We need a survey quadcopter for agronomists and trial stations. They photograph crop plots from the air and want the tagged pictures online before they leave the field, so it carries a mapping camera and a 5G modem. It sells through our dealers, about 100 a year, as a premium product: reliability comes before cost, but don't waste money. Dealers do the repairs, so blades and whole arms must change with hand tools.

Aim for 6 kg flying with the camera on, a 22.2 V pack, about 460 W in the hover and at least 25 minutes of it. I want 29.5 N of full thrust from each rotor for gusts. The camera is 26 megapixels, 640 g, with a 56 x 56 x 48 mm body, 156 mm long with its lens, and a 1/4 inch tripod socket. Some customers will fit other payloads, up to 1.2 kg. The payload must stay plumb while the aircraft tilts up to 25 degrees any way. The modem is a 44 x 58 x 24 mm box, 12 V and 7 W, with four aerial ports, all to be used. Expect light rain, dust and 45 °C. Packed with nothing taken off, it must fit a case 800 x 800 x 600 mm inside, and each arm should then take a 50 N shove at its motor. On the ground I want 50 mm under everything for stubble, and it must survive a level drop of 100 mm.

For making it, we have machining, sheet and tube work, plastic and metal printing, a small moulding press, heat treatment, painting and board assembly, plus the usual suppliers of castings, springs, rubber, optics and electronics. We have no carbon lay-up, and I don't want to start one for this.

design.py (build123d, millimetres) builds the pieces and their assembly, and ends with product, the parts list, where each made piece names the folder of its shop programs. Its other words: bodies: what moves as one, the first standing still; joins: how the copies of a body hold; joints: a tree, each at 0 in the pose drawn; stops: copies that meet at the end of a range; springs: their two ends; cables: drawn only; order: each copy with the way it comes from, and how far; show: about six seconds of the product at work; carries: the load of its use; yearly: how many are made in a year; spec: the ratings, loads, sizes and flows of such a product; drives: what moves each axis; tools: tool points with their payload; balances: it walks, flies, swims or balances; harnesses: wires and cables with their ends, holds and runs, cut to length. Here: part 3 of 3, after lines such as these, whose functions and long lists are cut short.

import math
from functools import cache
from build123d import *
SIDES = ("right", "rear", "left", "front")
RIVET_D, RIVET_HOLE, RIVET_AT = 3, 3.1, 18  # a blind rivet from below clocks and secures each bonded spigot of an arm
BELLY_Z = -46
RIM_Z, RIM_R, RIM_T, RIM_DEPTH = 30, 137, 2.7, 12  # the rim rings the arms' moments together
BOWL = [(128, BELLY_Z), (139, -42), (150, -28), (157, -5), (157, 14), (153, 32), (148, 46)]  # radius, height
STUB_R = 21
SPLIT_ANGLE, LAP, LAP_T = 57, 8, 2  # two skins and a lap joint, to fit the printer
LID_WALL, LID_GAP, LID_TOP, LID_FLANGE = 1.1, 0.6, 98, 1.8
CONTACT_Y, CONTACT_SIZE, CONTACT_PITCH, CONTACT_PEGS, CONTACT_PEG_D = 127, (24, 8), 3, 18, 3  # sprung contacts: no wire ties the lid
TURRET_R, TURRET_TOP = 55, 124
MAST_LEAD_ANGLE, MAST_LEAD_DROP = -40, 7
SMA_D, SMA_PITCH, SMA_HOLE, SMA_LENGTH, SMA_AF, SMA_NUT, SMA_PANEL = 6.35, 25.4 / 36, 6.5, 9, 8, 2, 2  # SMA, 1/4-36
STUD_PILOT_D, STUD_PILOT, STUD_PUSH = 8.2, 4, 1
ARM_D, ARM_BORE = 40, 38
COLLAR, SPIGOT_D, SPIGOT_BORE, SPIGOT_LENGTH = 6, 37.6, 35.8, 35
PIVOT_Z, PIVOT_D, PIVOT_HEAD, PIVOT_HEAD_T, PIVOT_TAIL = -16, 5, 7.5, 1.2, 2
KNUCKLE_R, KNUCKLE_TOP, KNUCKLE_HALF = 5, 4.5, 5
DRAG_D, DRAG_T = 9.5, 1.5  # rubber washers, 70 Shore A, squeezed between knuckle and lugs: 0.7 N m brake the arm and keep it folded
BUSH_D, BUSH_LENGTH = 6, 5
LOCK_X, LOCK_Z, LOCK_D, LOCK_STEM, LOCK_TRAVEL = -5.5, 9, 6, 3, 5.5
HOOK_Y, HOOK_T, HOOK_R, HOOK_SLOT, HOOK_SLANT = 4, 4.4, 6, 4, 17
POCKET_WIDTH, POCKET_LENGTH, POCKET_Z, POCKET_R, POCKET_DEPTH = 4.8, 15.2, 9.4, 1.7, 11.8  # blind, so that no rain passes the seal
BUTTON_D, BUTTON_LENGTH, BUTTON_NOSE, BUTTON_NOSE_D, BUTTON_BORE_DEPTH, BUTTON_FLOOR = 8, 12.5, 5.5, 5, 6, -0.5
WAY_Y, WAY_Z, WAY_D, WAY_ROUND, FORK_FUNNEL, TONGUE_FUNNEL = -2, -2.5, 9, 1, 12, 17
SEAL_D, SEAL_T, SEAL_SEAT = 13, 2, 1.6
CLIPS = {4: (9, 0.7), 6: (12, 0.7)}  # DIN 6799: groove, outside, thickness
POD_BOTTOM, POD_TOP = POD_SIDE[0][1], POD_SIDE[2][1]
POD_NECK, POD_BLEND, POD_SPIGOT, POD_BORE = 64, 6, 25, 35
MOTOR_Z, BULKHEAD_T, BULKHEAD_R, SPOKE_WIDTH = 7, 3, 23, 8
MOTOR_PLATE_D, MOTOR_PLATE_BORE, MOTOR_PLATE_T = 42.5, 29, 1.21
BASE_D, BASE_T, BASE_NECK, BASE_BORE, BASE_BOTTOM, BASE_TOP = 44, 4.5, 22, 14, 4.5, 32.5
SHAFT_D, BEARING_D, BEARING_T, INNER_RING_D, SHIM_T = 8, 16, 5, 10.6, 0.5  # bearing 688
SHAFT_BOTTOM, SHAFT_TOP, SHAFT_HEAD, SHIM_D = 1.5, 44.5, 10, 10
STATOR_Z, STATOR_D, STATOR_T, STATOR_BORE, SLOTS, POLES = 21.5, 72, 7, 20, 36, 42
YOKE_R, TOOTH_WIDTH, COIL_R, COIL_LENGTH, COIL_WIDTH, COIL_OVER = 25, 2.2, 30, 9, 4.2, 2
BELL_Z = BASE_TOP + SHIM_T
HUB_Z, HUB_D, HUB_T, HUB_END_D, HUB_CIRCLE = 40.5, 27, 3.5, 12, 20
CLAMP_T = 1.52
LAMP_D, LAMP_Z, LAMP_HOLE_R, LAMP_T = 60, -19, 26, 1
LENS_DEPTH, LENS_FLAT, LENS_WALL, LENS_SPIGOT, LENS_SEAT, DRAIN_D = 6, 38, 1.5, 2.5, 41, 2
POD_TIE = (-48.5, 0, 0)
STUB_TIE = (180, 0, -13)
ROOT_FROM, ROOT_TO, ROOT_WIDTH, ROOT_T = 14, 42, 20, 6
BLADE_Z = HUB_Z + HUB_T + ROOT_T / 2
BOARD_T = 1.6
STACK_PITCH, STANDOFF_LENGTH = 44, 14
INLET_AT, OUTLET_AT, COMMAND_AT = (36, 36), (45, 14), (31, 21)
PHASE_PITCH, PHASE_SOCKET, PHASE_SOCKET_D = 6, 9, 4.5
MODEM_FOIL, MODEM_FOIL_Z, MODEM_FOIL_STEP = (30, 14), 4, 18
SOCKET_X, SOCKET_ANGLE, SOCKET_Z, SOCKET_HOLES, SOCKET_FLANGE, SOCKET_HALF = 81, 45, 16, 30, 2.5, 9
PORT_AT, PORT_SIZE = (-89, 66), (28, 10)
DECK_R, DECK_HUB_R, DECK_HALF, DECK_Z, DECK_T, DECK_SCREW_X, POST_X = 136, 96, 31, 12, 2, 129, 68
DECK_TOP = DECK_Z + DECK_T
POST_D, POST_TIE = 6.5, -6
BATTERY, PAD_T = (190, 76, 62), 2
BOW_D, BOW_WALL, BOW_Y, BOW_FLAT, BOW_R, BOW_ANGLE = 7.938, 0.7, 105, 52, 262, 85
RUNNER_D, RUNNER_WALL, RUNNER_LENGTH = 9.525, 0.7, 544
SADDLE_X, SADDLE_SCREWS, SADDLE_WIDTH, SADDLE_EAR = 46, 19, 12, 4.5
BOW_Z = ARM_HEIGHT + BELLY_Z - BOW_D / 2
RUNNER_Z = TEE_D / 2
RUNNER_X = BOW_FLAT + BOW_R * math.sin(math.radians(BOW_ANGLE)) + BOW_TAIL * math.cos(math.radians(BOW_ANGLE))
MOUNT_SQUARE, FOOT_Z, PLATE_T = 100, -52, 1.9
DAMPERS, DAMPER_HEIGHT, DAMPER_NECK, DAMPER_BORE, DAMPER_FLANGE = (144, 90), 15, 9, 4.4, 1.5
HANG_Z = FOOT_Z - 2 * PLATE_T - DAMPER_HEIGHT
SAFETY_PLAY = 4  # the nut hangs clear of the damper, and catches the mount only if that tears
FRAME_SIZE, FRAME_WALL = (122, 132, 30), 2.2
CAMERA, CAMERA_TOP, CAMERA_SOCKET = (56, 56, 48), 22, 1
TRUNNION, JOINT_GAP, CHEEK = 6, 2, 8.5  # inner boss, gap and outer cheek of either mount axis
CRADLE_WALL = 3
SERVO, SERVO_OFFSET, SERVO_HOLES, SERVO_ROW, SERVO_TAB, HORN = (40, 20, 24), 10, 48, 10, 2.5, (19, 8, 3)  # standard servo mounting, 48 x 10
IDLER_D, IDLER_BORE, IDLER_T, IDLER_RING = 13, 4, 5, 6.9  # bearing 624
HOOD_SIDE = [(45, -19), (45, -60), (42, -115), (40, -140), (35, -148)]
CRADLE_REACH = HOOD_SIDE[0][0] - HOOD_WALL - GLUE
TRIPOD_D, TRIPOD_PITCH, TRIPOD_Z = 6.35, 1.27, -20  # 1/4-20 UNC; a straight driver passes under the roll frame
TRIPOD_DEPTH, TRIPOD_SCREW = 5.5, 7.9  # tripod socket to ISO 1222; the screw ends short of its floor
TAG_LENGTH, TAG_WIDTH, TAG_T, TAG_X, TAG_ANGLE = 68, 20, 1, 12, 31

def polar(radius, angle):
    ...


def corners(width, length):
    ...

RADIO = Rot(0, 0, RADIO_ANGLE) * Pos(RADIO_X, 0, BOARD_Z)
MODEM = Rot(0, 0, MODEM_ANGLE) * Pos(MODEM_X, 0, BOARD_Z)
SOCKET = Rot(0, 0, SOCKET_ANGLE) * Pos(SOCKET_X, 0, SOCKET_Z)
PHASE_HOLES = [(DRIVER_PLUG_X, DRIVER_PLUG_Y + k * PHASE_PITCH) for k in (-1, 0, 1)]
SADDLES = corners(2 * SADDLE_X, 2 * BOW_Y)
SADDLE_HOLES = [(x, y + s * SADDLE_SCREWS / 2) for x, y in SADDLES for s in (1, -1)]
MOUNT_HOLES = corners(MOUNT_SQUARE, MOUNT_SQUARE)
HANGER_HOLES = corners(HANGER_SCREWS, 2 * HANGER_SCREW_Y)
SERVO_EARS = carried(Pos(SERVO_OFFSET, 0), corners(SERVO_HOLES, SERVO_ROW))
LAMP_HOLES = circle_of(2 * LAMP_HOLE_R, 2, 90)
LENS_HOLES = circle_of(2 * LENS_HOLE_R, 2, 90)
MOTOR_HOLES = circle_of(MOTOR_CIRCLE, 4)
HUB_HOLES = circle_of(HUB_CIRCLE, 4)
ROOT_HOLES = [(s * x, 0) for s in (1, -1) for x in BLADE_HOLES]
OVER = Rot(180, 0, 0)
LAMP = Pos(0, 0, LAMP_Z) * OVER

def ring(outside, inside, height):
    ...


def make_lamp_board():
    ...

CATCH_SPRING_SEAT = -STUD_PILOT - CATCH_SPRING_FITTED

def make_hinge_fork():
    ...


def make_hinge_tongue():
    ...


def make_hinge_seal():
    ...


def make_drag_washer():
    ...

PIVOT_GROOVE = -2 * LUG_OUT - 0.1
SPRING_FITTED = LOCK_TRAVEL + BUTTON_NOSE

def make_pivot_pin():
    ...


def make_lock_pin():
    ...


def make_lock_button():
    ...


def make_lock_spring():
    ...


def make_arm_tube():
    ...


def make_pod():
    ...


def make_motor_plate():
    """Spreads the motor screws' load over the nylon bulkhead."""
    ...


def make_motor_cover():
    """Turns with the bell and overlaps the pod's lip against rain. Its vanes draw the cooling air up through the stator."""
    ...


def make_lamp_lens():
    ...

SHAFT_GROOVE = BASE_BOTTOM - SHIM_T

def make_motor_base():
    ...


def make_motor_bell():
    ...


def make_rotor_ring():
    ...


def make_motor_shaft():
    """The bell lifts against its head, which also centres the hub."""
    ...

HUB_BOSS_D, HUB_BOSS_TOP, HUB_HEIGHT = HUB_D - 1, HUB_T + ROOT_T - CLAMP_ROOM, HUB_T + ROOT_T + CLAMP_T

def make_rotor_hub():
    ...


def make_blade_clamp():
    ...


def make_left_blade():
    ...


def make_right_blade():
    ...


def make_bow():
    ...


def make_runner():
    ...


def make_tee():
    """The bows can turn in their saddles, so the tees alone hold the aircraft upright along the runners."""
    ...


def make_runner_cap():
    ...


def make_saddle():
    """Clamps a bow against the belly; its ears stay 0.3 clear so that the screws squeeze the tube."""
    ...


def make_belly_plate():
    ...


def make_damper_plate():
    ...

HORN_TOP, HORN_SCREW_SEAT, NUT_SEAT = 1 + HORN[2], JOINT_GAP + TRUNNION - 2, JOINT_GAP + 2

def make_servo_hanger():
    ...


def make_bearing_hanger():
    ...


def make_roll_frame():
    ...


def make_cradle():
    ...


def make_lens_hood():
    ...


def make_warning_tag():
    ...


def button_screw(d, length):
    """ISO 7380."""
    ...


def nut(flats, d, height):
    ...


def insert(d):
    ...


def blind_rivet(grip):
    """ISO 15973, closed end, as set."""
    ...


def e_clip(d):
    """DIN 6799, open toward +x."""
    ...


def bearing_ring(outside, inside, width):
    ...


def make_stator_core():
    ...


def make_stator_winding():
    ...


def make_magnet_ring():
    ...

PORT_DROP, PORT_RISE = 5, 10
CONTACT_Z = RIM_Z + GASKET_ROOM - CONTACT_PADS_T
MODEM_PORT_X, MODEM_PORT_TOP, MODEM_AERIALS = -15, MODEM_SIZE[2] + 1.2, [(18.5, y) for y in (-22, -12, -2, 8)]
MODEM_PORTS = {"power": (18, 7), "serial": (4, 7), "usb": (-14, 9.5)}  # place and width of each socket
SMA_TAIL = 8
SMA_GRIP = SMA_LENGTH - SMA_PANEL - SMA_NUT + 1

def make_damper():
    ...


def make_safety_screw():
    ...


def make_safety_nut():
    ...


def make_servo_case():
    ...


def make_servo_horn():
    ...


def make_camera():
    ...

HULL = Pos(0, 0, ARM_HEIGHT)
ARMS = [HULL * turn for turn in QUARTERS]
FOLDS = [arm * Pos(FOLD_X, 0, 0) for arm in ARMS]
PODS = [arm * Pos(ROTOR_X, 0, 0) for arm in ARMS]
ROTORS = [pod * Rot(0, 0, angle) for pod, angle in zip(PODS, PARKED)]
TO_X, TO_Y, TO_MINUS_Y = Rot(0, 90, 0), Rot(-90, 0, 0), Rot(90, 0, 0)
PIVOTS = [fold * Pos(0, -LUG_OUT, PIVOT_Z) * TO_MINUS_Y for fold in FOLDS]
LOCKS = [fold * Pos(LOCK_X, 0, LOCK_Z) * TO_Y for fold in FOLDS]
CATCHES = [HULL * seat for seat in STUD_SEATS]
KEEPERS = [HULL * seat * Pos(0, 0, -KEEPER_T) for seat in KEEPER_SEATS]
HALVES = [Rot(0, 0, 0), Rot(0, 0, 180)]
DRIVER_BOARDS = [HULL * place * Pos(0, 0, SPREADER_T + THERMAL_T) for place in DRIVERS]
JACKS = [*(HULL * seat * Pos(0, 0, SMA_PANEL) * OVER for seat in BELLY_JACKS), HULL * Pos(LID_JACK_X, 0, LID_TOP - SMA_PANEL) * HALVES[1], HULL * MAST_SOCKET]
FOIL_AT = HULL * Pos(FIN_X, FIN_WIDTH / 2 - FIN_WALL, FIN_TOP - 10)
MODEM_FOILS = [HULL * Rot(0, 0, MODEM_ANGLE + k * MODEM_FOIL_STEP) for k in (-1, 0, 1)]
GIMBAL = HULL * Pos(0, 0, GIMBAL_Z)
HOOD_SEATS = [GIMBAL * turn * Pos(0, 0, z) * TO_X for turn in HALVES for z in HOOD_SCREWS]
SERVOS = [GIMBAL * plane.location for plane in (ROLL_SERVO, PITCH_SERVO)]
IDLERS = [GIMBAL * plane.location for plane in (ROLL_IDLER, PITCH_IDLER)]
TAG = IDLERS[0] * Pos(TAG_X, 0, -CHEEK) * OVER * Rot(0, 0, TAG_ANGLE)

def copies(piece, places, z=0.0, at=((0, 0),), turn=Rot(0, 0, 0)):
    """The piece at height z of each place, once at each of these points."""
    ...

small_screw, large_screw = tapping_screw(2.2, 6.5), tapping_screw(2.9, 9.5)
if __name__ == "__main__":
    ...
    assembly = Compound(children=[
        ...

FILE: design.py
        *copies(make_hinge_fork(), FOLDS),  # Hinge fork
        *copies(make_hinge_tongue(), FOLDS),  # Hinge tongue
        *copies(ring(BUSH_D, PIVOT_D, BUSH_LENGTH), FOLDS, PIVOT_Z, [(0, -KNUCKLE_HALF), (0, KNUCKLE_HALF - BUSH_LENGTH)], TO_Y),  # Hinge bush
        *copies(make_drag_washer(), FOLDS, PIVOT_Z, [(0, -KNUCKLE_HALF - DRAG_T), (0, KNUCKLE_HALF)], TO_Y),  # Drag washer
        *copies(make_hinge_seal(), FOLDS, WAY_Z, [(SEAL_SEAT - SEAL_T, WAY_Y)], TO_X),  # Hinge seal
        *copies(make_pivot_pin(), PIVOTS),  # Pivot pin
        *copies(e_clip(4), PIVOTS, PIVOT_GROOVE - CLIPS[4][1], turn=Rot(0, 0, 90)),  # Pivot clip
        *copies(make_lock_pin(), LOCKS, HOOK_Y - POCKET_WIDTH / 2),  # Lock pin
        *copies(make_lock_button(), LOCKS, BUTTON_FLOOR - LOCK_TRAVEL),  # Lock button
        *copies(make_lock_spring(), LOCKS, BUTTON_FLOOR - SPRING_FITTED),  # Lock spring
        *copies(make_arm_tube(), FOLDS, 0, [(COLLAR, 0)], TO_X),  # Arm tube
        *copies(make_pod(), PODS),  # Pod
        *copies(blind_rivet(STUB_R - SPIGOT_BORE / 2), FOLDS, -STUB_R, [(-COLLAR - RIVET_AT, 0)], OVER),  # Fork rivet
        *copies(blind_rivet((ARM_D - SPIGOT_BORE) / 2), FOLDS, -ARM_D / 2, [(COLLAR + RIVET_AT, 0)], OVER),  # Tongue rivet
        *copies(blind_rivet((ARM_D - POD_BORE) / 2), PODS, -ARM_D / 2, [(-POD_NECK - RIVET_AT, 0)], OVER),  # Pod rivet
        *copies(make_lamp_board(), [pod * LAMP for pod in PODS]),  # Lamp board
        *copies(small_screw, [pod * LAMP for pod in PODS], LAMP_T, LAMP_HOLES),  # Lamp screw
        *copies(make_lamp_lens(), PODS, POD_BOTTOM),  # Lamp lens
        *copies(small_screw, PODS, POD_BOTTOM - LENS_DEPTH, LENS_HOLES, OVER),  # Lens screw
        *copies(make_motor_base(), PODS),  # Motor base
        *copies(make_motor_plate(), PODS, MOTOR_Z - BULKHEAD_T - MOTOR_PLATE_T),  # Motor plate
        *copies(button_screw(3, 10), PODS, MOTOR_Z - BULKHEAD_T - MOTOR_PLATE_T, MOTOR_HOLES, OVER),  # Motor screw
        *copies(bearing_ring(BEARING_D, INNER_RING_D + 0.4, BEARING_T), [pod * Pos(0, 0, z) for pod in PODS for z in (BASE_BOTTOM, BASE_TOP - BEARING_T)]),  # Motor bearing outer
        *copies(bearing_ring(INNER_RING_D, SHAFT_D, BEARING_T), [pod * Pos(0, 0, z) for pod in PODS for z in (BASE_BOTTOM, BASE_TOP - BEARING_T)]),  # Motor bearing inner
        *copies(make_stator_core(), PODS, STATOR_Z),  # Stator core
        *copies(make_stator_winding(), PODS, STATOR_Z),  # Stator winding
        *copies(make_magnet_ring(), ROTORS, STATOR_Z),  # Magnet ring
        *copies(make_rotor_ring(), ROTORS),  # Rotor ring
        *copies(make_motor_bell(), ROTORS),  # Motor bell
        *copies(make_motor_shaft(), ROTORS),  # Motor shaft
        *copies(ring(SHIM_D, SHAFT_D + 0.1, SHIM_T), [rotor * Pos(0, 0, z) for rotor in ROTORS for z in (SHAFT_GROOVE, BASE_TOP)]),  # Shim
        *copies(e_clip(6), PODS, SHAFT_GROOVE - CLIPS[6][1]),  # Shaft clip
        *copies(make_motor_cover(), ROTORS),  # Motor cover
        *copies(make_rotor_hub(), ROTORS, HUB_Z),  # Rotor hub
        *copies(make_right_blade(), [rotor * turn for rotor in ROTORS[0::2] for turn in HALVES], BLADE_Z),  # Right blade
        *copies(make_left_blade(), [rotor * turn for rotor in ROTORS[1::2] for turn in HALVES], BLADE_Z),  # Left blade
        *copies(make_blade_clamp(), ROTORS, BLADE_Z + ROOT_T / 2),  # Blade clamp
        *copies(button_screw(3, 16), ROTORS, HUB_Z + HUB_HEIGHT, HUB_HOLES),  # Hub screw
        *copies(button_screw(3, 10), ROTORS, BLADE_Z + ROOT_T / 2 + CLAMP_T, ROOT_HOLES),  # Blade screw
        *copies(make_bow(), [Location()], BOW_Z, [(0, BOW_Y), (0, -BOW_Y)]),  # Bow
        *copies(make_saddle(), [HULL], BELLY_Z, SADDLES),  # Saddle
        *copies(insert(3), [HULL], BELLY_Z, SADDLE_HOLES, OVER),  # Saddle insert
        *copies(button_screw(3, 10), [HULL], BELLY_Z - SADDLE_EAR, SADDLE_HOLES, OVER),  # Saddle screw
        *copies(make_tee(), HALVES, RUNNER_Z, [(RUNNER_X, BOW_Y), (RUNNER_X, -BOW_Y)], Rot(0, BOW_ANGLE - 90, 0)),  # Tee
        *copies(make_runner(), HALVES, RUNNER_Z, [(RUNNER_X, -RUNNER_LENGTH / 2)], TO_Y),  # Runner
        *copies(make_runner_cap(), HALVES, RUNNER_Z, [(RUNNER_X, RUNNER_LENGTH / 2), (-RUNNER_X, RUNNER_LENGTH / 2)], TO_Y),  # Runner cap
        *copies(insert(4), [HULL], FOOT_Z, MOUNT_HOLES, OVER),  # Mount insert
        HULL * Pos(0, 0, FOOT_Z - PLATE_T) * make_belly_plate(),  # Belly plate-1
        *copies(button_screw(4, 8), [HULL], FOOT_Z - PLATE_T, MOUNT_HOLES, OVER),  # Mount screw
        *copies(make_damper(), [HULL], (FOOT_Z + HANG_Z) / 2, corners(*DAMPERS)),  # Damper
        *copies(make_safety_screw(), [HULL], FOOT_Z + DAMPER_FLANGE, corners(*DAMPERS)),  # Safety screw
        *copies(make_safety_nut(), [HULL], HANG_Z - DAMPER_FLANGE - SAFETY_PLAY, corners(*DAMPERS), OVER),  # Safety nut
        HULL * Pos(0, 0, HANG_Z) * make_damper_plate(),  # Damper plate-1
        GIMBAL * make_servo_hanger(),  # Servo hanger-1
        GIMBAL * make_bearing_hanger(),  # Bearing hanger-1
        *copies(large_screw, [HULL], HANG_Z + PLATE_T, HANGER_HOLES),  # Hanger screw
        GIMBAL * make_roll_frame(),  # Roll frame-1
        GIMBAL * make_cradle(),  # Cradle-1
        *copies(make_servo_case(), SERVOS),  # Servo case
        *copies(make_servo_horn(), SERVOS),  # Servo horn
        *copies(large_screw, SERVOS, -CHEEK - SERVO_TAB, SERVO_EARS, OVER),  # Servo screw
        *copies(button_screw(3, 6), SERVOS, HORN_SCREW_SEAT),  # Horn screw
        *copies(bearing_ring(IDLER_D, IDLER_RING + 0.4, IDLER_T), IDLERS, -CHEEK),  # Mount bearing outer
        *copies(bearing_ring(IDLER_RING, IDLER_BORE, IDLER_T), IDLERS, -CHEEK),  # Mount bearing inner
        *copies(ring(6.5, 4.2, CHEEK - IDLER_T + JOINT_GAP), IDLERS, IDLER_T - CHEEK),  # Axle spacer
        *copies(button_screw(4, 16), IDLERS, -CHEEK, turn=OVER),  # Axle screw
        *copies(nut(7, 4, 3.2), IDLERS, NUT_SEAT),  # Axle nut
        GIMBAL * make_camera(),  # Camera-1
        GIMBAL * Pos(0, CAMERA[1] / 2 + CRADLE_WALL, TRIPOD_Z) * TO_Y * button_screw(TRIPOD_D, TRIPOD_SCREW),  # Tripod screw-1
        GIMBAL * make_lens_hood(),  # Lens hood-1
        *copies(insert(3), HOOD_SEATS, CRADLE_REACH),  # Hood insert
        *copies(button_screw(3, 6), HOOD_SEATS, HOOD_SIDE[0][0]),  # Hood screw
        TAG * make_warning_tag(),  # Warning tag-1
        TAG * Pos(0, 0, TAG_T) * small_screw,  # Tag screw-1
    ])


# ---- Product
def made(material, finish, *names, **more):
    return {name: {"folder": name.lower().replace(" ", "_"), "material": material, "finish": finish, **more} for name in names}


def standard(size, *names, finish="stainless steel"):
    return {name: {"bought": size, "finish": finish} for name in names}


def unit(name, bought, material, finish, grams, **more):
    return {name: {"bought": bought, "material": material, "finish": finish, "grams": grams, **more}}


def thread(male, d, start, end, at=((0, 0),), pitch=0.5):
    return [{"male": male, "d": d, "pitch": pitch, "from": [x, y, start], "to": [x, y, end]} for x, y in at]


def every(name, count):
    return [f"{name}-{n}" for n in range(1, count + 1)]


def of(k, *names, each=1):
    """The copies of these pieces that belong to arm, catch or mount axis k."""
    return [f"{name}-{k * each + n}" for name in names for n in range(1, each + 1)]


def at(place, *point):
    return [round(v, 3) for v in (place * Pos(*point)).position]


def way(place, *direction):
    return [round(v, 5) for v in (place * Pos(*direction)).position - place.position]


def put(names, side=None, travel=30, **more):
    step = {"put": [names] if isinstance(names, str) else names, **more}
    return {**step, "from": list(side), "travel": travel} if side else step


def join(kind, first, *others):
    return [[first, other, kind] for other in others]


UP, DOWN = (0, 0, 1), (0, 0, -1)
SHELLS = ["Front shell-1", "Rear shell-1", "Rear shell-1", "Front shell-1"]
SERVO_NAME = "low-profile brushless servo 12 V, 1 N m, with gears and angle sensor"
STATOR_NAME = "wound frameless stator 7207, 36 slots, 130 rpm/V, 22.2 V 250 W"
RIVET_NAME = "closed-end blind rivet 3 x 8"
MOUNT_AXES = ("roll", "pitch")
BLACK_ANODISED = "#24222c anodised aluminium"

PIECES = {
    **made("PA12", "white paint", "Rear shell", "Front shell", "Fin", "Lid", "Turret cap", "Pod", "Motor cover"),
    **made("PA12", "black plastic", "Floor", "Battery stop", "Cap clip", "Saddle", "Runner cap",
           "Servo hanger", "Bearing hanger", "Roll frame", "Cradle", "Lens hood", "Sink grille"),
    **made("phenolic laminate", "white paint", "Arm tube"),
    **made("phenolic laminate", "black plastic", "Deck"),
    **made("PA6-GF30", "#26262e plastic", "Left blade", "Right blade"),
    **made("acrylic", "clear", "Lamp lens"),
    **made("aluminium 6061-T6", BLACK_ANODISED, "Lock button", "Belly plate", "Damper plate", "Modem sink", "Motor plate", "Tee"),
    **made("aluminium 6061-T6", BLACK_ANODISED, "Motor base", threads=thread(False, 3, MOTOR_Z, MOTOR_Z + BASE_T, MOTOR_HOLES)),
    **made("aluminium 7075-T6", BLACK_ANODISED, "Motor bell", threads=thread(False, 3, HUB_Z, BELL_Z, HUB_HOLES)),
    **made("aluminium 6061-T6", "#8c2848 anodised aluminium", "Rotor hub", threads=thread(False, 3, HUB_BOSS_TOP, 0, ROOT_HOLES)),
    **made("aluminium 6061-T6", "#8c2848 anodised aluminium", "Blade clamp"),
    **made("aluminium 7075-T6", BLACK_ANODISED, "Hinge fork", "Hinge tongue", "Runner"),
    **made("alloy steel 42CrMo4", "#24222c paint", "Bow"),
    **made("aluminium 5052-H32", "aluminium", "Heat spreader"),
    **made("mild steel S235", "nickel", "Rotor ring"),
    **made("stainless steel 420", "stainless steel", "Motor shaft"),
    **made("stainless steel 303", "stainless steel", "Pivot pin", "Lock pin"),
    **made("brass C360", "nickel", "Catch stud"),
    **made("stainless steel 304", "stainless steel", "Keeper", "Lock spring", "Catch spring"),
    **made("foam", "black foam", "Lid gasket", "Battery pad"),
    **made("silicone", "grey rubber", "Hinge seal", "Thermal pad", "Modem pad"),
    **made("rubber EPDM", "black rubber", "Drag washer", "Catch washer"),
    **made("fabric", "#e81818 fabric", "Warning tag"),
    **made("FR4", "green", "Power board", "Flight board", "Motor board", "Radio board", "Navigation board", "Lamp board"),
    # The machine screws are bought with a locking patch on the thread
    **standard("ISO7380 M3x6", "Stack screw", "Horn screw", "Hood screw"),
    **standard("ISO7380 M3x8", "Deck screw"),
    **standard("ISO7380 M3x10", "Blade screw", "Saddle screw", "Motor screw"),
    **standard("ISO7380 M3x16", "Hub screw"),
    **standard("ISO7380 M4x8", "Mount screw"),

    **standard("ISO7380 M4x16", "Axle screw"),
    **standard("ISO4032 M4", "Axle nut"),
    **standard("TAPPING 2.2x9.5", "Driver screw"),
    **standard("TAPPING 2.2x6.5", "Lens screw", "Radio screw", "Modem screw", "Navigation screw", "Lamp screw", "Tag screw", "Keeper screw"),
    **standard("TAPPING 2.9x9.5", "Socket screw", "Clip screw", "Hanger screw", "Servo screw", "Post screw", finish="blackened steel"),
    **standard("INSERT M3x6", "Deck insert", "Stack insert", "Saddle insert", "Hood insert", finish="brass"),
    **standard("INSERT M4x6", "Mount insert", finish="brass"),
    **standard("DIN6799 4", "Pivot clip"),
    **standard("ISO2338 2x12", "Catch pin"),
    **standard("DIN6799 6", "Shaft clip"),
    **standard("BEARING 688", "Motor bearing outer", "Motor bearing inner"),
    **standard("BEARING 624", "Mount bearing outer", "Mount bearing inner"),
    **unit("Shim", "shim ring 8 x 10 x 0.5", "stainless steel 304", "stainless steel", 0.15),  # picked in steps of 0.1 to set the axial play
    **unit("Fork rivet", RIVET_NAME, "aluminium 5052-H32", "white paint", 0.3, set=True),
    **unit("Tongue rivet", RIVET_NAME, "aluminium 5052-H32", "white paint", 0.3, set=True),
    **unit("Pod rivet", RIVET_NAME, "aluminium 5052-H32", "white paint", 0.3, set=True),
    **unit("Axle spacer", "spacer 4.2 x 6.5 x 5.5", "aluminium 6061-T6", "aluminium", 0.3),
    **unit("Hinge bush", "polymer plain bush 5 x 6 x 5", "acetal (POM)", "dark grey plastic", 0.06),
    **unit("Stator core", STATOR_NAME, "electrical steel M270-35A", "dark green paint", 68),
    **unit("Stator winding", STATOR_NAME, "copper", "copper", 36),
    **unit("Magnet ring", "neodymium N42SH (150 C) magnet ring 76 x 73 x 7, 42 poles, rotor of the frameless motor 7207", "steel", "nickel", 16),
    **unit("Battery", "lithium-polymer battery pack 6S 22.2 V 16 Ah 15C (240 A), with protection, thermistor and anti-spark XT90 lead", "PVC", "#24408c plastic", 1950),
    **unit("Battery strap", "hook-and-loop strap 20 x 350", "fabric", "black fabric", 5),  # its ends overlap on top and pull apart
    **unit("Battery socket", "XT90 panel socket 45 A, 90 A peak", "PA6", "yellow plastic", 11),
    **unit("Phase socket", "3.5 mm bullet socket with solder tail, 30 A", "brass C360", "gold", 0.6),
    **unit("Payload socket", "Micro-Fit 2x8 panel socket with leads", "PA6", "black plastic", 6),
    **unit("Contact pins", "spring-pin connector, 6 ways at 3 mm, 1 A, with leads", "PA6", "black plastic", 3),
    **unit("Contact pads", "target for a spring-pin connector, 6 ways at 3 mm, 1 A, with leads", "PA6", "black plastic", 1.5),
    **unit("Rubber standoff", "vibration standoff M3 male-female 7 x 14", "PA6", "black plastic", 1.3,  # rubber between nylon ends
           threads=thread(True, 3, 0, -6) + thread(False, 3, STANDOFF_LENGTH, STANDOFF_LENGTH - 6)),
    **unit("Modem", "5G modem (M.2 key B card, four antenna ports) boxed with its computer, 12 V 7 W", "aluminium 6061-T6", "aluminium", 115),
    **unit("Vent membrane", "self-adhesive pressure vent 12", "PET", "white plastic", 0.05),
    **unit("SMA jack", "sealed SMA bulkhead jack with U.FL pigtail", "brass C360", "gold", 3, threads=thread(True, SMA_D, 0, SMA_LENGTH, pitch=SMA_PITCH)),
    **unit("Mast socket", "right-angle SMA bulkhead jack with RG178 lead", "brass C360", "gold", 5, threads=thread(True, SMA_D, 0, SMA_LENGTH, pitch=SMA_PITCH)),
    **unit("Lid socket", "right-angle SMA bulkhead jack with U.FL pigtail", "brass C360", "gold", 5, threads=thread(True, SMA_D, 0, SMA_LENGTH, pitch=SMA_PITCH)),
    **unit("SMA nut", "SMA panel nut 1/4-36", "brass C360", "nickel", 0.4, threads=thread(False, SMA_D, 0, SMA_NUT, pitch=SMA_PITCH)),
    **unit("Mast", "helical GNSS antenna, SMA", "ASA", "black plastic", 20, threads=thread(False, SMA_D, 0, SMA_GRIP, pitch=SMA_PITCH)),
    **unit("Rod aerial", "5G rod antenna, SMA", "ASA", "black plastic", 24, threads=thread(False, SMA_D, 0, SMA_GRIP, pitch=SMA_PITCH)),
    **unit("Stub aerial", "2.4 GHz stub antenna, SMA", "ASA", "black plastic", 7, threads=thread(False, SMA_D, 0, SMA_GRIP, pitch=SMA_PITCH)),
    **unit("Foil aerial", "self-adhesive 868 MHz foil antenna with U.FL pigtail", "PET", "black plastic", 1),
    **unit("Modem foil", "self-adhesive 5G foil antenna with U.FL pigtail", "PET", "black plastic", 1),
    **unit("Damper", "silicone ball damper 17 x 15, snap-in", "silicone", "black rubber", 2.8),
    **unit("Safety screw", "nylon anti-drop screw M4 x 60 for ball dampers", "PA6", "white plastic", 1.1, threads=thread(True, 4, -6, -60, pitch=0.7)),
    **unit("Safety nut", "self-locking nylon flange nut M4", "PA6", "white plastic", 0.3, threads=thread(False, 4, 0, 5, pitch=0.7)),
    **unit("Servo case", SERVO_NAME, "PA6-GF30", "black plastic", 46),
    **unit("Servo horn", SERVO_NAME, "aluminium 6061-T6", "aluminium", 4, threads=thread(False, 3, HORN_TOP, -2)),
    **unit("Camera", "26-megapixel mapping camera with lens, 12 V 5 W", "aluminium 6061-T6", "black paint", 640,
           threads=[{"male": False, "d": TRIPOD_D, "pitch": TRIPOD_PITCH, "from": [0, CAMERA[1] / 2, TRIPOD_Z], "to": [0, CAMERA[1] / 2 - TRIPOD_DEPTH, TRIPOD_Z]}]),
    **unit("Tripod screw", "button head screw 1/4-20 x 5/16", "stainless steel 304", "stainless steel", 3.2, threads=thread(True, TRIPOD_D, 0, -TRIPOD_SCREW, pitch=TRIPOD_PITCH)),
}

bodies, joins, joints, stops, springs, drives = {"frame": ["Rear shell-1"]}, [], [], [], [], []

# Body and landing gear
joins += join("glue", "Rear shell-1", "Front shell-1", "Floor-1", "Lid gasket-1", "Payload socket-1", "Vent membrane-1")
joins += join("glue", "Front shell-1", "Floor-1", "Lid gasket-1", "Fin-1", "Modem sink-1", "Sink grille-1", *every("Modem foil", 3))
joins += join("glue", "Fin-1", "Foil aerial-1") + join("glue", "Deck-1", "Battery pad-1", "Contact pins-1", *every("Battery stop", 2))
joins += join("glue", "Modem sink-1", "Modem pad-1")  # the pad is self-adhesive
# All inserts are knurled and melted in
joins += join("press", "Floor-1", *every("Stack insert", 4)) + join("press", "Cradle-1", *every("Hood insert", 4))
for k, skin in enumerate(("Rear shell-1", "Rear shell-1", "Front shell-1", "Front shell-1")):
    joins += join("press", skin, *of(k, "Saddle insert", each=2)) + join("press", SHELLS[k], *of(k, "Mount insert"), *of(k, "Deck insert", each=2))
joins += join("glue", "Bow-1", "Tee-1", "Tee-4") + join("glue", "Bow-2", "Tee-2", "Tee-3")
joins += join("glue", "Runner-1", "Tee-1", "Tee-2", "Runner cap-1", "Runner cap-4") + join("glue", "Runner-2", "Tee-3", "Tee-4", "Runner cap-2", "Runner cap-3")
order = [
    put("Rear shell-1"), put("Front shell-1", way(Rot(0, 0, SPLIT_ANGLE), 0, -1, 0)),
    *(put(names, way(place, *DOWN)) for k, place in enumerate(KEEPERS) for names in (of(k, "Keeper"), of(k, "Keeper screw", each=2))),
    put(every("Saddle insert", 8) + every("Mount insert", 4), DOWN), put("Vent membrane-1", UP, 90), put("Floor-1", UP, 90),
    *(step for k in (0, 1) for step in (put(of(k, "SMA jack"), way(JACKS[k], *DOWN), 90), put(of(k, "SMA nut"), way(JACKS[k], *UP)))),
    put(every("Deck insert", 8), UP), put(["Payload socket-1", "Modem sink-1"], DOWN), put("Sink grille-1", DOWN),
    *(put(of(k, "Modem foil"), path=[way(place, -35, 0, 0), [0, 0, 60]]) for k, place in enumerate(MODEM_FOILS)),
    *(put(of(k, "Hinge fork"), way(arm, 1, 0, 0), 45) for k, arm in enumerate(ARMS)), put(every("Fork rivet", 4), DOWN),
    {"group": "fin", "steps": [put("Fin-1"), put("Foil aerial-1", path=[[0, -8, 0], [0, 0, 70]])]}, put("@fin", DOWN),
    put(every("Bow", 2), DOWN), put(every("Saddle", 4), DOWN), put(every("Saddle screw", 8), DOWN),
    *(put(of(k, "Tee", each=2), way(turn * Rot(0, BOW_ANGLE - 90, 0), *DOWN)) for k, turn in enumerate(HALVES)),
    put(every("Runner", 2), (0, -1, 0), RUNNER_LENGTH), put(of(0, "Runner cap", each=2), (0, 1, 0)), put(of(1, "Runner cap", each=2), (0, -1, 0)),
    # The heavy leads and the phase sockets are soldered on the bench
    {"group": "power", "steps": [put("Power board-1"), put("Battery socket-1", UP)]},
    *({"group": f"{side} driver", "steps": [put(of(k, "Motor board")), put(of(k, "Phase socket", each=3), UP),
                                            put(of(k, "Thermal pad"), DOWN), put(of(k, "Heat spreader"), DOWN)]} for k, side in enumerate(SIDES)),
    put(every("Stack insert", 4), UP, 80), put("@power", UP, 80), put(every("Rubber standoff", 4), UP, 80),
    put("Flight board-1", UP, 60), put(every("Stack screw", 4), UP, 60),
    *(put(f"@{side} driver", path=[[0, 0, 10], way(arm, -3, 0, 0), [0, 0, 70]]) for side, arm in zip(SIDES, ARMS)), put(every("Driver screw", 16), UP, 80),
    put("Modem pad-1", UP, 80), put(["Radio board-1", "Modem-1"], UP, 80), put(every("Radio screw", 4) + every("Modem screw", 2) + every("Socket screw", 2), UP, 80),
]

# Arms, locks and rotors
rotor_steps = []
for k, side in enumerate(SIDES):
    fork, tongue, tube, pod, lens, base, core, winding = of(k, "Hinge fork", "Hinge tongue", "Arm tube", "Pod", "Lamp lens", "Motor base", "Stator core", "Stator winding")
    magnets, steel, bell, shaft, cover, pin, button = of(k, "Magnet ring", "Rotor ring", "Motor bell", "Motor shaft", "Motor cover", "Lock pin", "Lock button")
    outer, inner, shims, bushes, washers = (of(k, name, each=2) for name in ("Motor bearing outer", "Motor bearing inner", "Shim", "Hinge bush", "Drag washer"))
    blades = of(k // 2, "Left blade" if k % 2 else "Right blade", each=2)
    out, back, left, right = (way(ARMS[k], *v) for v in ((1, 0, 0), (-1, 0, 0), (0, 1, 0), (0, -1, 0)))
    arm, rotor, lock, fold = (f"{side} {name}" for name in ("arm", "rotor", "lock", "fold"))
    bodies[arm] = [tongue, tube, pod, lens, base, core, winding, *outer, *bushes, *washers, *of(k, "Hinge seal", "Lamp board", "Motor plate", "Tongue rivet", "Pod rivet"),
                   *of(k, "Lamp screw", "Lens screw", each=2), *of(k, "Motor screw", each=4)]
    bodies[rotor] = [magnets, steel, bell, shaft, cover, *inner, *shims, *blades, *of(k, "Shaft clip", "Rotor hub", "Blade clamp"),
                     *of(k, "Hub screw", "Blade screw", each=4)]
    bodies[lock] = [pin, button]
    joins += join("glue", SHELLS[k], fork) + join("glue", tube, tongue, pod) + join("glue", tongue, *washers)
    joins += join("stake", *of(k, "Fork rivet"), fork) + join("stake", *of(k, "Tongue rivet"), tongue) + join("stake", *of(k, "Pod rivet"), pod)
    joins += join("glue", tongue, *of(k, "Hinge seal"))  # with silicone sealant
    joins += join("press", tongue, *bushes)  # they are sold oversize for an H7 bore, and drawn as fitted
    joins += join("glue", base, core, *outer) + join("glue", pin, button)  # retaining compound for 180 C, as in the bell
    joins += join("glue", steel, magnets, bell) + join("press", shaft, bell) + join("glue", bell, cover)
    joins += join("press", shaft, *inner)  # a push fit, between bell, shims and clip, so that the rotor can be drawn out
    joins += join("solder", *of(k, "Motor board"), *of(k, "Phase socket", each=3))
    joints += [
        {"name": lock, "type": "slide", "on": "frame", "moves": lock, "at": at(LOCKS[k], 0, 0, 0), "axis": left, "range": [0, LOCK_TRAVEL]},
        {"name": fold, "type": "hinge", "on": "frame", "moves": arm, "at": at(FOLDS[k], 0, 0, PIVOT_Z), "axis": left, "range": [0, 90],
         "after": {lock: LOCK_TRAVEL}, "holds_by": [pin, tongue]},
        {"name": rotor, "type": "hinge", "on": arm, "moves": rotor, "at": at(PODS[k], 0, 0, STATOR_Z), "axis": UP if k % 2 else DOWN},
    ]
    stops += [{"joint": lock, "at": 0, "between": [pin, fork]}, {"joint": lock, "at": LOCK_TRAVEL, "between": [button, fork]},
              {"joint": fold, "at": 0, "between": [tongue, fork]}, {"joint": fold, "at": 90, "between": [tube, SHELLS[k]]}]
    springs.append({"copy": of(k, "Lock spring")[0], "from": ["frame", at(LOCKS[k], 0, 0, BUTTON_FLOOR)], "to": [lock, at(LOCKS[k], 0, 0, BUTTON_FLOOR - SPRING_FITTED)]})
    # 130 rpm/V gives 0.073 N m/A: 0.65 N m at 9 A, 1.05 N m at 14.5 A, and 2,500 rpm under load
    drives.append({"joint": rotor, "by": [core, magnets], "rated": 0.65, "peak": 1.05, "speed": 2500 * 6, "brake": False})
    order += [
        # A sleeve on its inner ring presses the upper bearing onto the shaft, whose head lies on the anvil
        {"group": f"{side} bell", "steps": [put(bell), put(shaft, UP, 50), put(shims[1], DOWN, 45), put([outer[1], inner[1]], DOWN, 45),
                                            put(steel, DOWN, 45), put(magnets, DOWN, 45)]},
        # A hollow anvil backs the lower inner ring as the shaft enters it; the upper outer ring slips into its bonded seat
        {"group": f"{side} motor", "steps": [put(base), put([outer[0], inner[0]], DOWN), put([core, winding], UP),
                                             put(f"@{side} bell", UP, 45), put(shims[0], DOWN), put(of(k, "Shaft clip"), back, 50)]},
        {"group": arm, "steps": [put(pod), put(tube, back), put(tongue, back, 45), put(of(k, "Tongue rivet", "Pod rivet"), DOWN),
                                 put(bushes[0], right), put(bushes[1], left), put(washers[0], right), put(washers[1], left), put(of(k, "Hinge seal"), back),
                                 put(f"@{side} motor", UP, 40), put(of(k, "Motor plate"), DOWN, 50), put(of(k, "Motor screw", each=4), DOWN, 50),
                                 put(of(k, "Lamp board"), DOWN), put(of(k, "Lamp screw", each=2), DOWN)]},
        put(f"@{arm}", out), put(of(k, "Pivot pin"), right, 40), put(of(k, "Pivot clip"), DOWN),
        put(pin, left, 40), put(of(k, "Lock spring"), right), put(button, right),
    ]
    # The blades are paired within 0.1 g, and each propeller is balanced on a mandrel to 5 g mm (G6.3) before it goes on
    rotor_steps += [{"group": f"{side} propeller", "steps": [put(of(k, "Rotor hub")), put(blades, UP), put(of(k, "Blade clamp"), UP), put(of(k, "Blade screw", each=4), UP)]},
                    put(cover, UP), put(f"@{side} propeller", UP), put(of(k, "Hub screw", each=4), UP)]
order += [
    put(every("Lamp lens", 4), DOWN), put(every("Lens screw", 8), DOWN),
    {"group": "deck", "steps": [put("Deck-1"), put(["Battery pad-1", "Contact pins-1", *every("Battery stop", 2)], UP)]}, put("@deck", UP),
    put(every("Deck screw", 8) + every("Post screw", 2), UP, 50), put("Lid gasket-1", UP),
]

# Camera mount
cheeks = ("Bearing hanger-1", "Roll frame-1")
fixed = [of(k, "Servo case", "Mount bearing outer") + of(k, "Servo screw", each=4) for k in (0, 1)]
turning = [of(k, "Servo horn", "Horn screw", "Mount bearing inner", "Axle spacer", "Axle screw", "Axle nut") for k in (0, 1)]
bodies["roll frame"] = ["Roll frame-1", *turning[0], *fixed[1]]
bodies["camera"] = ["Cradle-1", "Camera-1", "Tripod screw-1", "Lens hood-1", *every("Hood insert", 4), *every("Hood screw", 4), *turning[1]]
axis_steps = []
for k, (name, on, moves) in enumerate(zip(MOUNT_AXES, ("frame", "roll frame"), ("roll frame", "camera"))):
    to_servo, to_idler = way(SERVOS[k], *DOWN), way(IDLERS[k], *DOWN)
    joins += join("glue", cheeks[k], *of(k, "Mount bearing outer"))
    joints.append({"name": name, "type": "hinge", "on": on, "moves": moves, "at": at(GIMBAL, 0, 0, 0), "axis": to_servo, "range": [-30, 30]})
    drives.append({"joint": name, "by": of(k, "Servo case", "Servo horn"), "rated": 0.5, "peak": 1.0, "speed": 60, "brake": False})
    axis_steps.append([
        put(of(k, "Servo case", "Servo horn"), to_servo, 40), put(of(k, "Servo screw", each=4), to_servo), put(of(k, "Horn screw"), path=[way(SERVOS[k], 0, 0, 10), [0, 0, 60]]),
        put(of(k, "Axle spacer"), to_idler, 40), put(of(k, "Mount bearing outer", "Mount bearing inner"), to_idler),
        put(of(k, "Axle nut"), path=[way(IDLERS[k], 0, 0, 10), [0, 0, 60]]), put(of(k, "Axle screw"), to_idler, 40)])
for k in range(4):
    joins += join("snap", *of(k, "Damper"), "Belly plate-1", "Damper plate-1")
    joins += join("press", *of(k, "Damper", "Safety screw"))  # its neck is barbed and stretches the rubber
order += [
    {"group": "head", "steps": [
        put("Cradle-1"), put(of(0, "Hood insert", each=2), (1, 0, 0)), put(of(1, "Hood insert", each=2), (-1, 0, 0)), put("Roll frame-1", UP, 40), *axis_steps[1]]},
    {"group": "mount", "steps": [
        put("Damper plate-1"), put(["Servo hanger-1", "Bearing hanger-1"], DOWN), put(every("Hanger screw", 4), UP), put("@head", DOWN, 50), *axis_steps[0],
        put("Camera-1", DOWN, 70), put("Tripod screw-1", (0, 1, 0), 25), put("Lens hood-1", DOWN, 130),
        put(of(0, "Hood screw", each=2), (1, 0, 0)), put(of(1, "Hood screw", each=2), (-1, 0, 0)),
        put(every("Damper", 4), UP), put("Belly plate-1", UP), put(every("Safety screw", 4), UP, 70), put(every("Safety nut", 4), DOWN, 50)]},
    put("@mount", DOWN), put(every("Mount screw", 4), DOWN, 90), put("Warning tag-1", (0, -1, 0)), put("Tag screw-1", (0, -1, 0)),
    put("Rod aerial-1", way(JACKS[0], *UP)), put("Stub aerial-1", DOWN), *rotor_steps,
]

# Lid
bodies["lid"] = ["Lid-1", "Turret cap-1", "Mast-1", "Mast socket-1", "Lid socket-1", "SMA nut-3", "SMA nut-4", "Navigation board-1", "Contact pads-1",
                 *every("Cap clip", 2), *every("Clip screw", 2), *every("Navigation screw", 3)]
joints.append({"name": "lid", "type": "slide", "on": "frame", "moves": "lid", "at": at(HULL, 0, 0, RIM_Z), "axis": UP, "range": [0, 60], "comes_out": True,
               "after": {"catch 1.turn": 90, "catch 2.turn": 90}, "holds_by": "hand"})
lid_steps = [put("Lid-1"), put(["Navigation board-1", "Lid socket-1", "Contact pads-1"], DOWN, 100), put(every("Navigation screw", 3), DOWN, 100),
             put("SMA nut-3", UP), put("@cap", UP)]
for k, place in enumerate(CATCHES):
    name, outward, radial = f"catch {k + 1}", way(HALVES[k], 1, 0, 0), way(place, *UP)
    stud, pin, washer, spring = of(k, "Catch stud", "Catch pin", "Catch washer", "Catch spring")
    bodies[name] = [stud, pin]
    bodies["lid"] += [washer, spring]
    joins += join("press", stud, pin) + join("glue", "Lid-1", washer)
    joints.append({"name": name, "type": "turn-slide", "on": "lid", "moves": name, "at": at(place, 0, 0, 0), "axis": radial,
                   "range": {"slide": [-STUD_PUSH, 0], "turn": [0, 90]}, "after": {f"{name}.slide": -STUD_PUSH}, "holds_by": [pin, "Lid-1"]})
    stops += [*({"joint": f"{name}.turn", "at": angle, "between": [pin, "Lid-1"]} for angle in (0, 90)),
              {"joint": f"{name}.slide", "at": 0, "between": [pin, "Lid-1"]}, {"joint": f"{name}.slide", "at": -STUD_PUSH, "between": [stud, washer]}]
    springs.append({"copy": spring, "from": ["lid", at(place, 0, 0, CATCH_SPRING_SEAT)], "to": [name, at(place, 0, 0, -STUD_PILOT)]})
    lid_steps += [put(of(k, "Cap clip"), outward), put(of(k, "Clip screw"), outward),
                  put(washer, radial), put(spring, radial), put(stud, radial), put(pin, way(place, 0, 1, 0), 20)]
order += [
    {"group": "cap", "steps": [put("Turret cap-1"), put("Mast socket-1", DOWN), put("SMA nut-4", UP), put("Mast-1", UP)]}, {"group": "lid", "steps": lid_steps},
    put("Battery-1", UP, 50), put(every("Battery strap", 2), in_place="threaded"), put("@lid", UP, 70),  # the pack goes into the finished aircraft, as before a flight
]


# ---- Wiring
# Rails: battery 22.2 V through the XT90 socket (90 A peak) and the power board's shunts: 25 A in hover, 38 A with all motors at their rating,
#   and 62 A for the seconds of full thrust (4 x 15 A and 2 A for the other rails), a quarter of what the pack gives;
#   12 V 3 A (power board U2, fuse F1) for modem, camera and servos; 5 V 1 A (U3, F2) for the flight, radio and navigation boards,
#   each of which makes its own 3.3 V.
# Rotor motors: one motor board each (9 A, no position sensors, no brake), by "<side> supply", "<side> command" and "<side> arm",
#   which also feeds the lamp. By its shunt and thermistor the board holds the motor to 15 A, and shuts it off if it stalls.
# Mount servos (own drivers and angle sensors) and camera: flight board J9, power board J8 and the modem's USB socket, by "Payload inside" and "Payload".
# Satellite receiver and compass: flight board J7, by "Deck contacts", the sprung contacts and "Lid contacts".
# Stop: the hand control's arming switch cuts all four throttles; pulling the XT90 plug cuts the supply.
def on_board(copy, ref, **more):
    return {"board": copy, "ref": ref, **more}


def on_unit(copy, by, place, point, out, row=(0, 1, 0), **more):
    return {"on": copy, "by": by, "at": at(place, *point), "out": way(place, *out), "row": way(place, *row), **more}


def tie(copy, place, point, along=(1, 0, 0), **more):
    return {"tie": copy, "at": at(place, *point), "along": way(place, *along), **more}


def led(place, *points):
    return [at(place, *point) for point in points]


def wires(first, second, size, *cores):
    """Cores are (net, pin, pin, colour, amps)."""
    return [[net, f"{first}.{a}", f"{second}.{b}", f"{size} {colour}", amps] for net, a, b, colour, amps in cores]


def pin_to_pin(size, amps, *nets, ends=("a", "b")):
    colours = iter(("white", "yellow", "blue", "green"))
    return wires(*ends, size, *((net, pin, pin, "black", amps) if net == "GND" else (net, pin, pin, "red", amps) if net in RAILS
                                else (net, pin, pin, next(colours), 0.01) for pin, net in enumerate(nets, 1)))


def link(name, after, a, b, via, holds=None, **more):
    return {"name": name, "after": after, "ends": {"a": a, "b": b}, "holds": holds or {}, "runs": [["a", *via, "b"]], **more}


def usb(first, second, pin_a, pin_b):
    """Screened USB 2.0 cable with a twisted data pair, on five pins in a row at either end."""
    cores = (("VBUS", "red", 0.1), ("D-", "white", 0.01), ("D+", "green", 0.01), ("USB_GND", "black", 0.1), ("SCREEN", "bare", 0))
    return [{"kind": "4x0.08 screened USB robot cable", "d": 2.8, "from": first, "to": second,
             "cores": [[net, str(pin_a + k), str(pin_b + k), colour, amps] for k, (net, colour, amps) in enumerate(cores)]}]


def coax(d=1.13):
    return [{"kind": "coax", "d": d, "from": "a", "to": "b"}]


RAILS = ("PACK", "VBAT>FEED", "+12V", "+5V")
POWER, FLIGHT, SIGNAL, BOARDS_IN = "Power board-1", "Flight board-1", "AWG28 silicone", "Socket screw-2"
WEST, SOUTH = (-1, 0, 0), (0, -1, 0)
modem_port = {name: (MODEM_PORT_X, y, MODEM_PORT_TOP) for name, (y, _) in MODEM_PORTS.items()}
pigtails = [on_unit(f"SMA jack-{k + 1}", "lead", JACKS[k], (0, 0, -SMA_TAIL), DOWN) for k in (0, 1)]
pigtails += [on_unit(copy, "lead", place, (SMA_TAIL, 0, SMA_PANEL - MAST_LEAD_DROP), (1, 0, 0)) for copy, place in zip(("Lid socket-1", "Mast socket-1"), JACKS[2:])]
contacts = [on_unit(copy, "lead", HULL, (0, CONTACT_Y - CONTACT_SIZE[1] / 2, z), SOUTH, (1, 0, 0), pitch=CONTACT_PITCH)
            for copy, z in (("Contact pins-1", DECK_TOP + 3), ("Contact pads-1", CONTACT_Z + 2))]
NAVIGATION = pin_to_pin(SIGNAL, 0.1, "+5V", "GNSS_IN", "GNSS_OUT", "SCL", "SDA", "GND")
PORT = HULL * Pos(*PORT_AT, BELLY_Z)
harnesses = [
    link("Inlet", "Battery socket-1", on_unit("Battery socket-1", "solder", HULL * SOCKET, (0, 0, -SOCKET_HALF), DOWN, SOUTH, pitch=11), on_board(POWER, "J1"), [65],
         wires=pin_to_pin("AWG10 silicone", 36, "PACK", "GND")),
    link("Battery lead", "Battery strap-2", on_unit("Battery-1", "lead", HULL, (BATTERY[0] / 2, 18, 56), (1, 0, 0), UP, pitch=6),
         on_unit("Battery socket-1", "XT90 2", HULL * SOCKET, (0, 0, SOCKET_HALF), UP, SOUTH), [135, *led(HULL, (117, 38, 58), (102, 60, 68), (72, 59, 72))],
         wires=pin_to_pin("AWG10 silicone", 36, "PACK", "GND")),
    link("Avionics", BOARDS_IN, on_board(POWER, "J6"), on_board(FLIGHT, "J5"), [55, *led(HULL, (2, -35, 2))],
         wires=pin_to_pin(SIGNAL, 0.3, "+5V", "+5V", "AMPS", "VOLTS", "GND", "GND")),
    link("Radio", BOARDS_IN, on_board(FLIGHT, "J6"), on_board("Radio board-1", "J1"), [65, *led(HULL, (-28, -41, 1))],
         wires=pin_to_pin(SIGNAL, 0.2, "+5V", "RADIO_IN", "RADIO_OUT", "GND")),
    link("Modem supply", BOARDS_IN, on_board(POWER, "J7"), on_unit("Modem-1", "JST PH 2", HULL * MODEM, modem_port["power"], UP), [60, *led(HULL, (56, -31, 5))],
         wires=pin_to_pin("AWG24 silicone", 0.6, "+12V", "GND")),
    link("Modem link", BOARDS_IN, on_board(FLIGHT, "J8"), on_unit("Modem-1", "JST GH 3", HULL * MODEM, modem_port["serial"], UP), [65, *led(HULL, (42, -31, 6))],
         wires=pin_to_pin(SIGNAL, 0.01, "MODEM_IN", "MODEM_OUT", "GND")),
    link("Modem aerial", BOARDS_IN, pigtails[0], on_unit("Modem-1", "U.FL", HULL * MODEM, (*MODEM_AERIALS[3], MODEM_PORT_TOP), UP, WEST, exit=way(MODEM, 0, 1, 0)),
         [52], cables=coax()),
    *(link(f"Modem foil {k + 1}", BOARDS_IN, on_unit(f"Modem foil-{k + 1}", "lead", place, (BOWL[3][0] - 2, 0, MODEM_FOIL_Z), WEST),
           on_unit("Modem-1", "U.FL", HULL * MODEM, (*MODEM_AERIALS[k], MODEM_PORT_TOP), UP, exit=way(MODEM, 1, 0, 0)), [length], cables=coax())
      for k, (place, length) in enumerate(zip(MODEM_FOILS, (52, 52, 72)))),
    link("Control aerial", BOARDS_IN, pigtails[1], on_board("Radio board-1", "J3", exit=way(RADIO, *SOUTH)), [45, *led(HULL, (-106, -53, -23))], cables=coax()),
    link("Telemetry aerial", BOARDS_IN, on_unit("Foil aerial-1", "lead", FOIL_AT, (0, -1.2, 0), UP), on_board("Radio board-1", "J2", exit=way(RADIO, *WEST)),
         [68, *led(HULL, (199, 6, -11)), "stub", 120, "right post", 120, *led(HULL, (54, -28, -16), (30, -56, -16)), "front post", 70],
         {"stub": tie("Front shell-1", HULL * Pos(STUB_TIE), (0, 2.6, 2.6), WEST),
          "right post": tie("Floor-1", HULL, (POST_X + POST_D / 2 + 0.7, 0, POST_TIE), SOUTH),
          "front post": tie("Floor-1", HULL, (0, POST_D / 2 + 0.7 - POST_X, POST_TIE), WEST)}, cables=coax()),
    link("Deck contacts", "Post screw-2", on_board(FLIGHT, "J7"), contacts[0], [90, *led(HULL, (4, 45, 8), (6, 62, 19)), "deck", 25],
         {"deck": tie("Deck-1", HULL, (0, 99.5, DECK_TOP + 1.5), (0, 1, 0))}, wires=NAVIGATION),
    link("Lid contacts", "SMA nut-3", contacts[1], on_board("Navigation board-1", "J1"), [65, *led(HULL, (0, 113, 40), (0, 128, 64)), "side", 68, "roof", 60],
         {"side": {"by": "glue", "on": "Lid-1", "at": at(HULL, 0, 127.5, 80), "along": (0, -0.6, 0.8)},
          "roof": {"by": "glue", "on": "Lid-1", "at": at(HULL, 0, 68, LID_TOP - LID_WALL - 1.5), "along": SOUTH}}, wires=NAVIGATION),
    link("Satellite feed", "SMA nut-3", pigtails[2], on_board("Navigation board-1", "J2", exit=SOUTH), [82, *led(HULL, (48, -14, 94), (26, -20, 110))], cables=coax()),
    link("Mast lead", "Clip screw-2", pigtails[3], on_unit("Lid socket-1", "SMA", JACKS[2], (0, 0, SMA_LENGTH), UP, fitted_in_place=True),
         [56, *led(HULL, (28, -53, 127)), "turret", 90, *led(HULL, (62, -15, 120), (73, -4, 142))],
         {"turret": {"by": "glue", "on": "Lid-1", "at": at(HULL, *polar(TURRET_R + 1, -36), 118), "along": (0.6, 0.8, -0.2)}}, cables=coax(1.8)),
]
for k, side in enumerate(SIDES):
    driver, arm, pod, pinned = f"Motor board-{k + 1}", ARMS[k], PODS[k], f"Lock button-{k + 1}"
    harnesses += [
        link(f"{side} supply", driver, on_board(POWER, f"J{k + 2}", keyed="by length", after=BOARDS_IN), on_board(driver, "J1"), [75, *led(arm, (64, OUTLET_AT[1], 5))],
             wires=pin_to_pin("AWG16 silicone", 9, "GND", "VBAT>FEED")),
        link(f"{side} command", BOARDS_IN, on_board(FLIGHT, f"J{k + 1}", keyed="by length"), on_board(driver, "J3", keyed="by length"), [80, *led(arm, (55, 24, 2))],
             wires=pin_to_pin(SIGNAL, 0.01, f"MOTOR{k + 1}>THROTTLE", "GND")),
        {"name": f"{side} arm", "after": of(k, "Lamp screw", each=2)[-1],  # laid in the loose arm, and fed through the fork as the arm goes on
         "ends": {"phases": on_unit(of(k, "Phase socket", each=3)[1], "bullet", DRIVER_BOARDS[k], (*PHASE_HOLES[1], BOARD_T + PHASE_SOCKET), UP, pitch=PHASE_PITCH,
                                    keyed="by colour", after=pinned),
                  "light": on_board(driver, "J4", keyed="by length", after=pinned), "lamp": on_board(f"Lamp board-{k + 1}", "J1"),
                  "motor": on_unit(f"Stator winding-{k + 1}", "lead", pod, (-YOKE_R - 1, 0, STATOR_Z - COIL_OVER - 1), DOWN, pitch=2)},
         "holds": {"stub": tie(SHELLS[k], arm * Pos(STUB_TIE), (0, 0, 3.6), after=pinned), "pod": tie(f"Pod-{k + 1}", pod * Pos(POD_TIE), (0, 0, -3.6))},
         "runs": [["phases", 75, "stub"], ["light", 72, "stub"], {"via": ["stub", 314, at(FOLDS[k], 0, WAY_Y, WAY_Z), "pod"], "cover": "braid"},
                  ["pod", 36, "motor"], ["pod", 30, "lamp"]],
         "wires": wires("phases", "motor", "AWG18 PTFE", ("A", 1, 1, "yellow", 9), ("B", 2, 2 + k % 2, "blue", 9), ("C", 3, 3 - k % 2, "white", 9))  # crossed for anticlockwise
         + pin_to_pin("AWG26 PTFE", 0.04, "LAMP+", "LAMP-", ends=("light", "lamp"))},
    ]
PLATE_TOP = HANG_Z + PLATE_T
servo_leads = [on_unit(f"Servo case-{k + 1}", "lead", SERVOS[k], (SERVO_OFFSET + SERVO[0] / 2, 0, 4 - SERVO[2]), (1, 0, 0), pitch=1.2) for k in (0, 1)]
harnesses += [
    {"name": "Payload inside", "after": BOARDS_IN,
     "ends": {**{name: on_unit("Payload socket-1", "lead", PORT, (x, y, PORT_RISE), UP, (1, 0, 0), pitch=3)
                 for name, x, y in (("supply", 0, 1.5), ("control", 3, -1.5), ("data", -6, -1.5))},
              "power": on_board(POWER, "J8"), "flight": on_board(FLIGHT, "J9"), "modem": on_unit("Modem-1", "JST GH 5", HULL * MODEM, modem_port["usb"], UP)},
     "holds": {"left post": tie("Floor-1", HULL, (-POST_X - POST_D / 2 - 1.5, 0, POST_TIE), SOUTH),
               "front post": tie("Floor-1", HULL, (0, -POST_X - POST_D / 2 - 1.5, POST_TIE), (0.8, 0, 0.6))},
     "runs": [["supply", 90, *led(HULL, (-66, 46, -12)), "power"], ["control", 115, *led(HULL, (-62, 30, 2)), "flight"],
              ["data", 90, "left post", 120, "front post", 60, "modem"]],
     "wires": pin_to_pin("AWG24 silicone", 0.6, *["+12V"] * 3, *["GND"] * 3, ends=("supply", "power"))
     + pin_to_pin(SIGNAL, 0.01, "ROLL", "PITCH", "TRIGGER", "POSITION", ends=("control", "flight")),
     "cables": usb("data", "modem", 1, 1)},
    {"name": "Payload", "after": "Mount screw-4",
     "ends": {"plug": on_unit("Payload socket-1", "Micro-Fit 2x8", PORT, (0, 0, -PORT_DROP), DOWN, (1, 0, 0)), "roll": servo_leads[0], "pitch": servo_leads[1],
              "camera": on_unit("Camera-1", "Micro-Fit 2x5", GIMBAL, (0, 0, CAMERA_TOP + CAMERA_SOCKET), UP, exit=(1, 0, 0))},
     "holds": {"side": tie("Damper plate-1", HULL, (-59.5, 14, PLATE_TOP + 2), (0.7, -0.7, 0)), "back": tie("Damper plate-1", HULL, (-48, 74.5, PLATE_TOP + 2)),
               "frame": tie("Roll frame-1", GIMBAL, (20, FRAME_SIZE[1] / 2 - FRAME_WALL - 1.5, 10))},
     "runs": [{"via": ["plug", 160, *led(HULL, (-112, 60, -88), (-135, 48, -76), (-108, 32, -62)), "side",
                       190, *led(HULL, (-25, -25, -60), (15, -48, -62), (38, -25, -68), (24, -2, -78)), "camera"], "cover": "braid"},
              ["plug", 55, "back", 85, *led(HULL, (-34, 88, -76), (-50, 90, -98)), "roll"],
              ["back", 100, *led(HULL, (-24, 60, -66), (-12, 56, -92)), "frame", 70, *led(GIMBAL, (37, 58, 19), (54, 48, 6)), "pitch"]],
     "wires": wires("plug", "camera", "AWG26 silicone", ("+12V", 3, 1, "red", 0.5), ("GND", 6, 2, "black", 0.5))
     + wires("plug", "camera", SIGNAL, ("TRIGGER", 9, 3, "blue", 0.01), ("POSITION", 10, 4, "yellow", 0.01))
     + [wire for k, name in enumerate(MOUNT_AXES) for wire in wires(
         "plug", name, "AWG26 silicone", ("GND", 4 + k, 1, "black", 0.6), ("+12V", 1 + k, 2, "red", 0.6), (name.upper(), 7 + k, 3, "white", 0.01))],
     "cables": usb("plug", "camera", 11, 5)},
]


def flying(turns, seconds, **mount):
    return {"move": {**{f"{side} rotor": 360 * turns for side in SIDES}, **mount}, "seconds": seconds, "steady": True}


LANYARD = [((-14, -28, -20), DOWN), ((-14, -46, -52), DOWN), ((-13, -44, -95), DOWN), ((-12, -42, -138), DOWN), ((-2, -36, -172), (1, 0, 0)), ((5, -36, -148), UP)]

product = {
    "name": "Survey quadcopter with 5G modem",
    "yearly": 100,
    "pieces": PIECES,
    "bodies": bodies,
    "joins": joins,
    "joints": joints,
    "stops": stops,
    "springs": springs,
    "drives": drives,
    "tools": [{"on": "Cradle-1", "at": at(GIMBAL, 0, 0, 0), "payload_kg": 1.2}],
    "balances": True,
    "harnesses": harnesses,
    "cables": [{"d": 6, "finish": "#e81818 fabric", "through": [["camera", at(GIMBAL, *p), direction] for p, direction in LANYARD]}],
    "order": order,
    "show": [{"light": True, "seconds": 0.4}, flying(1, 0.8), flying(3, 1.2, roll=20), flying(6, 1.4, roll=-20), flying(9, 1.2, roll=0, pitch=28), flying(12, 1.4, pitch=-28), flying(14, 1, pitch=0)],
    "carries": [{"on": ["Cradle-1"], "newtons": 12}],
    "spec": {"grams": 6000, "volts": 22.2, "watts": 460, "loads": [{"on": "Pod-1", "newtons": 29.5, "way": UP}]},  # full thrust of one rotor
}
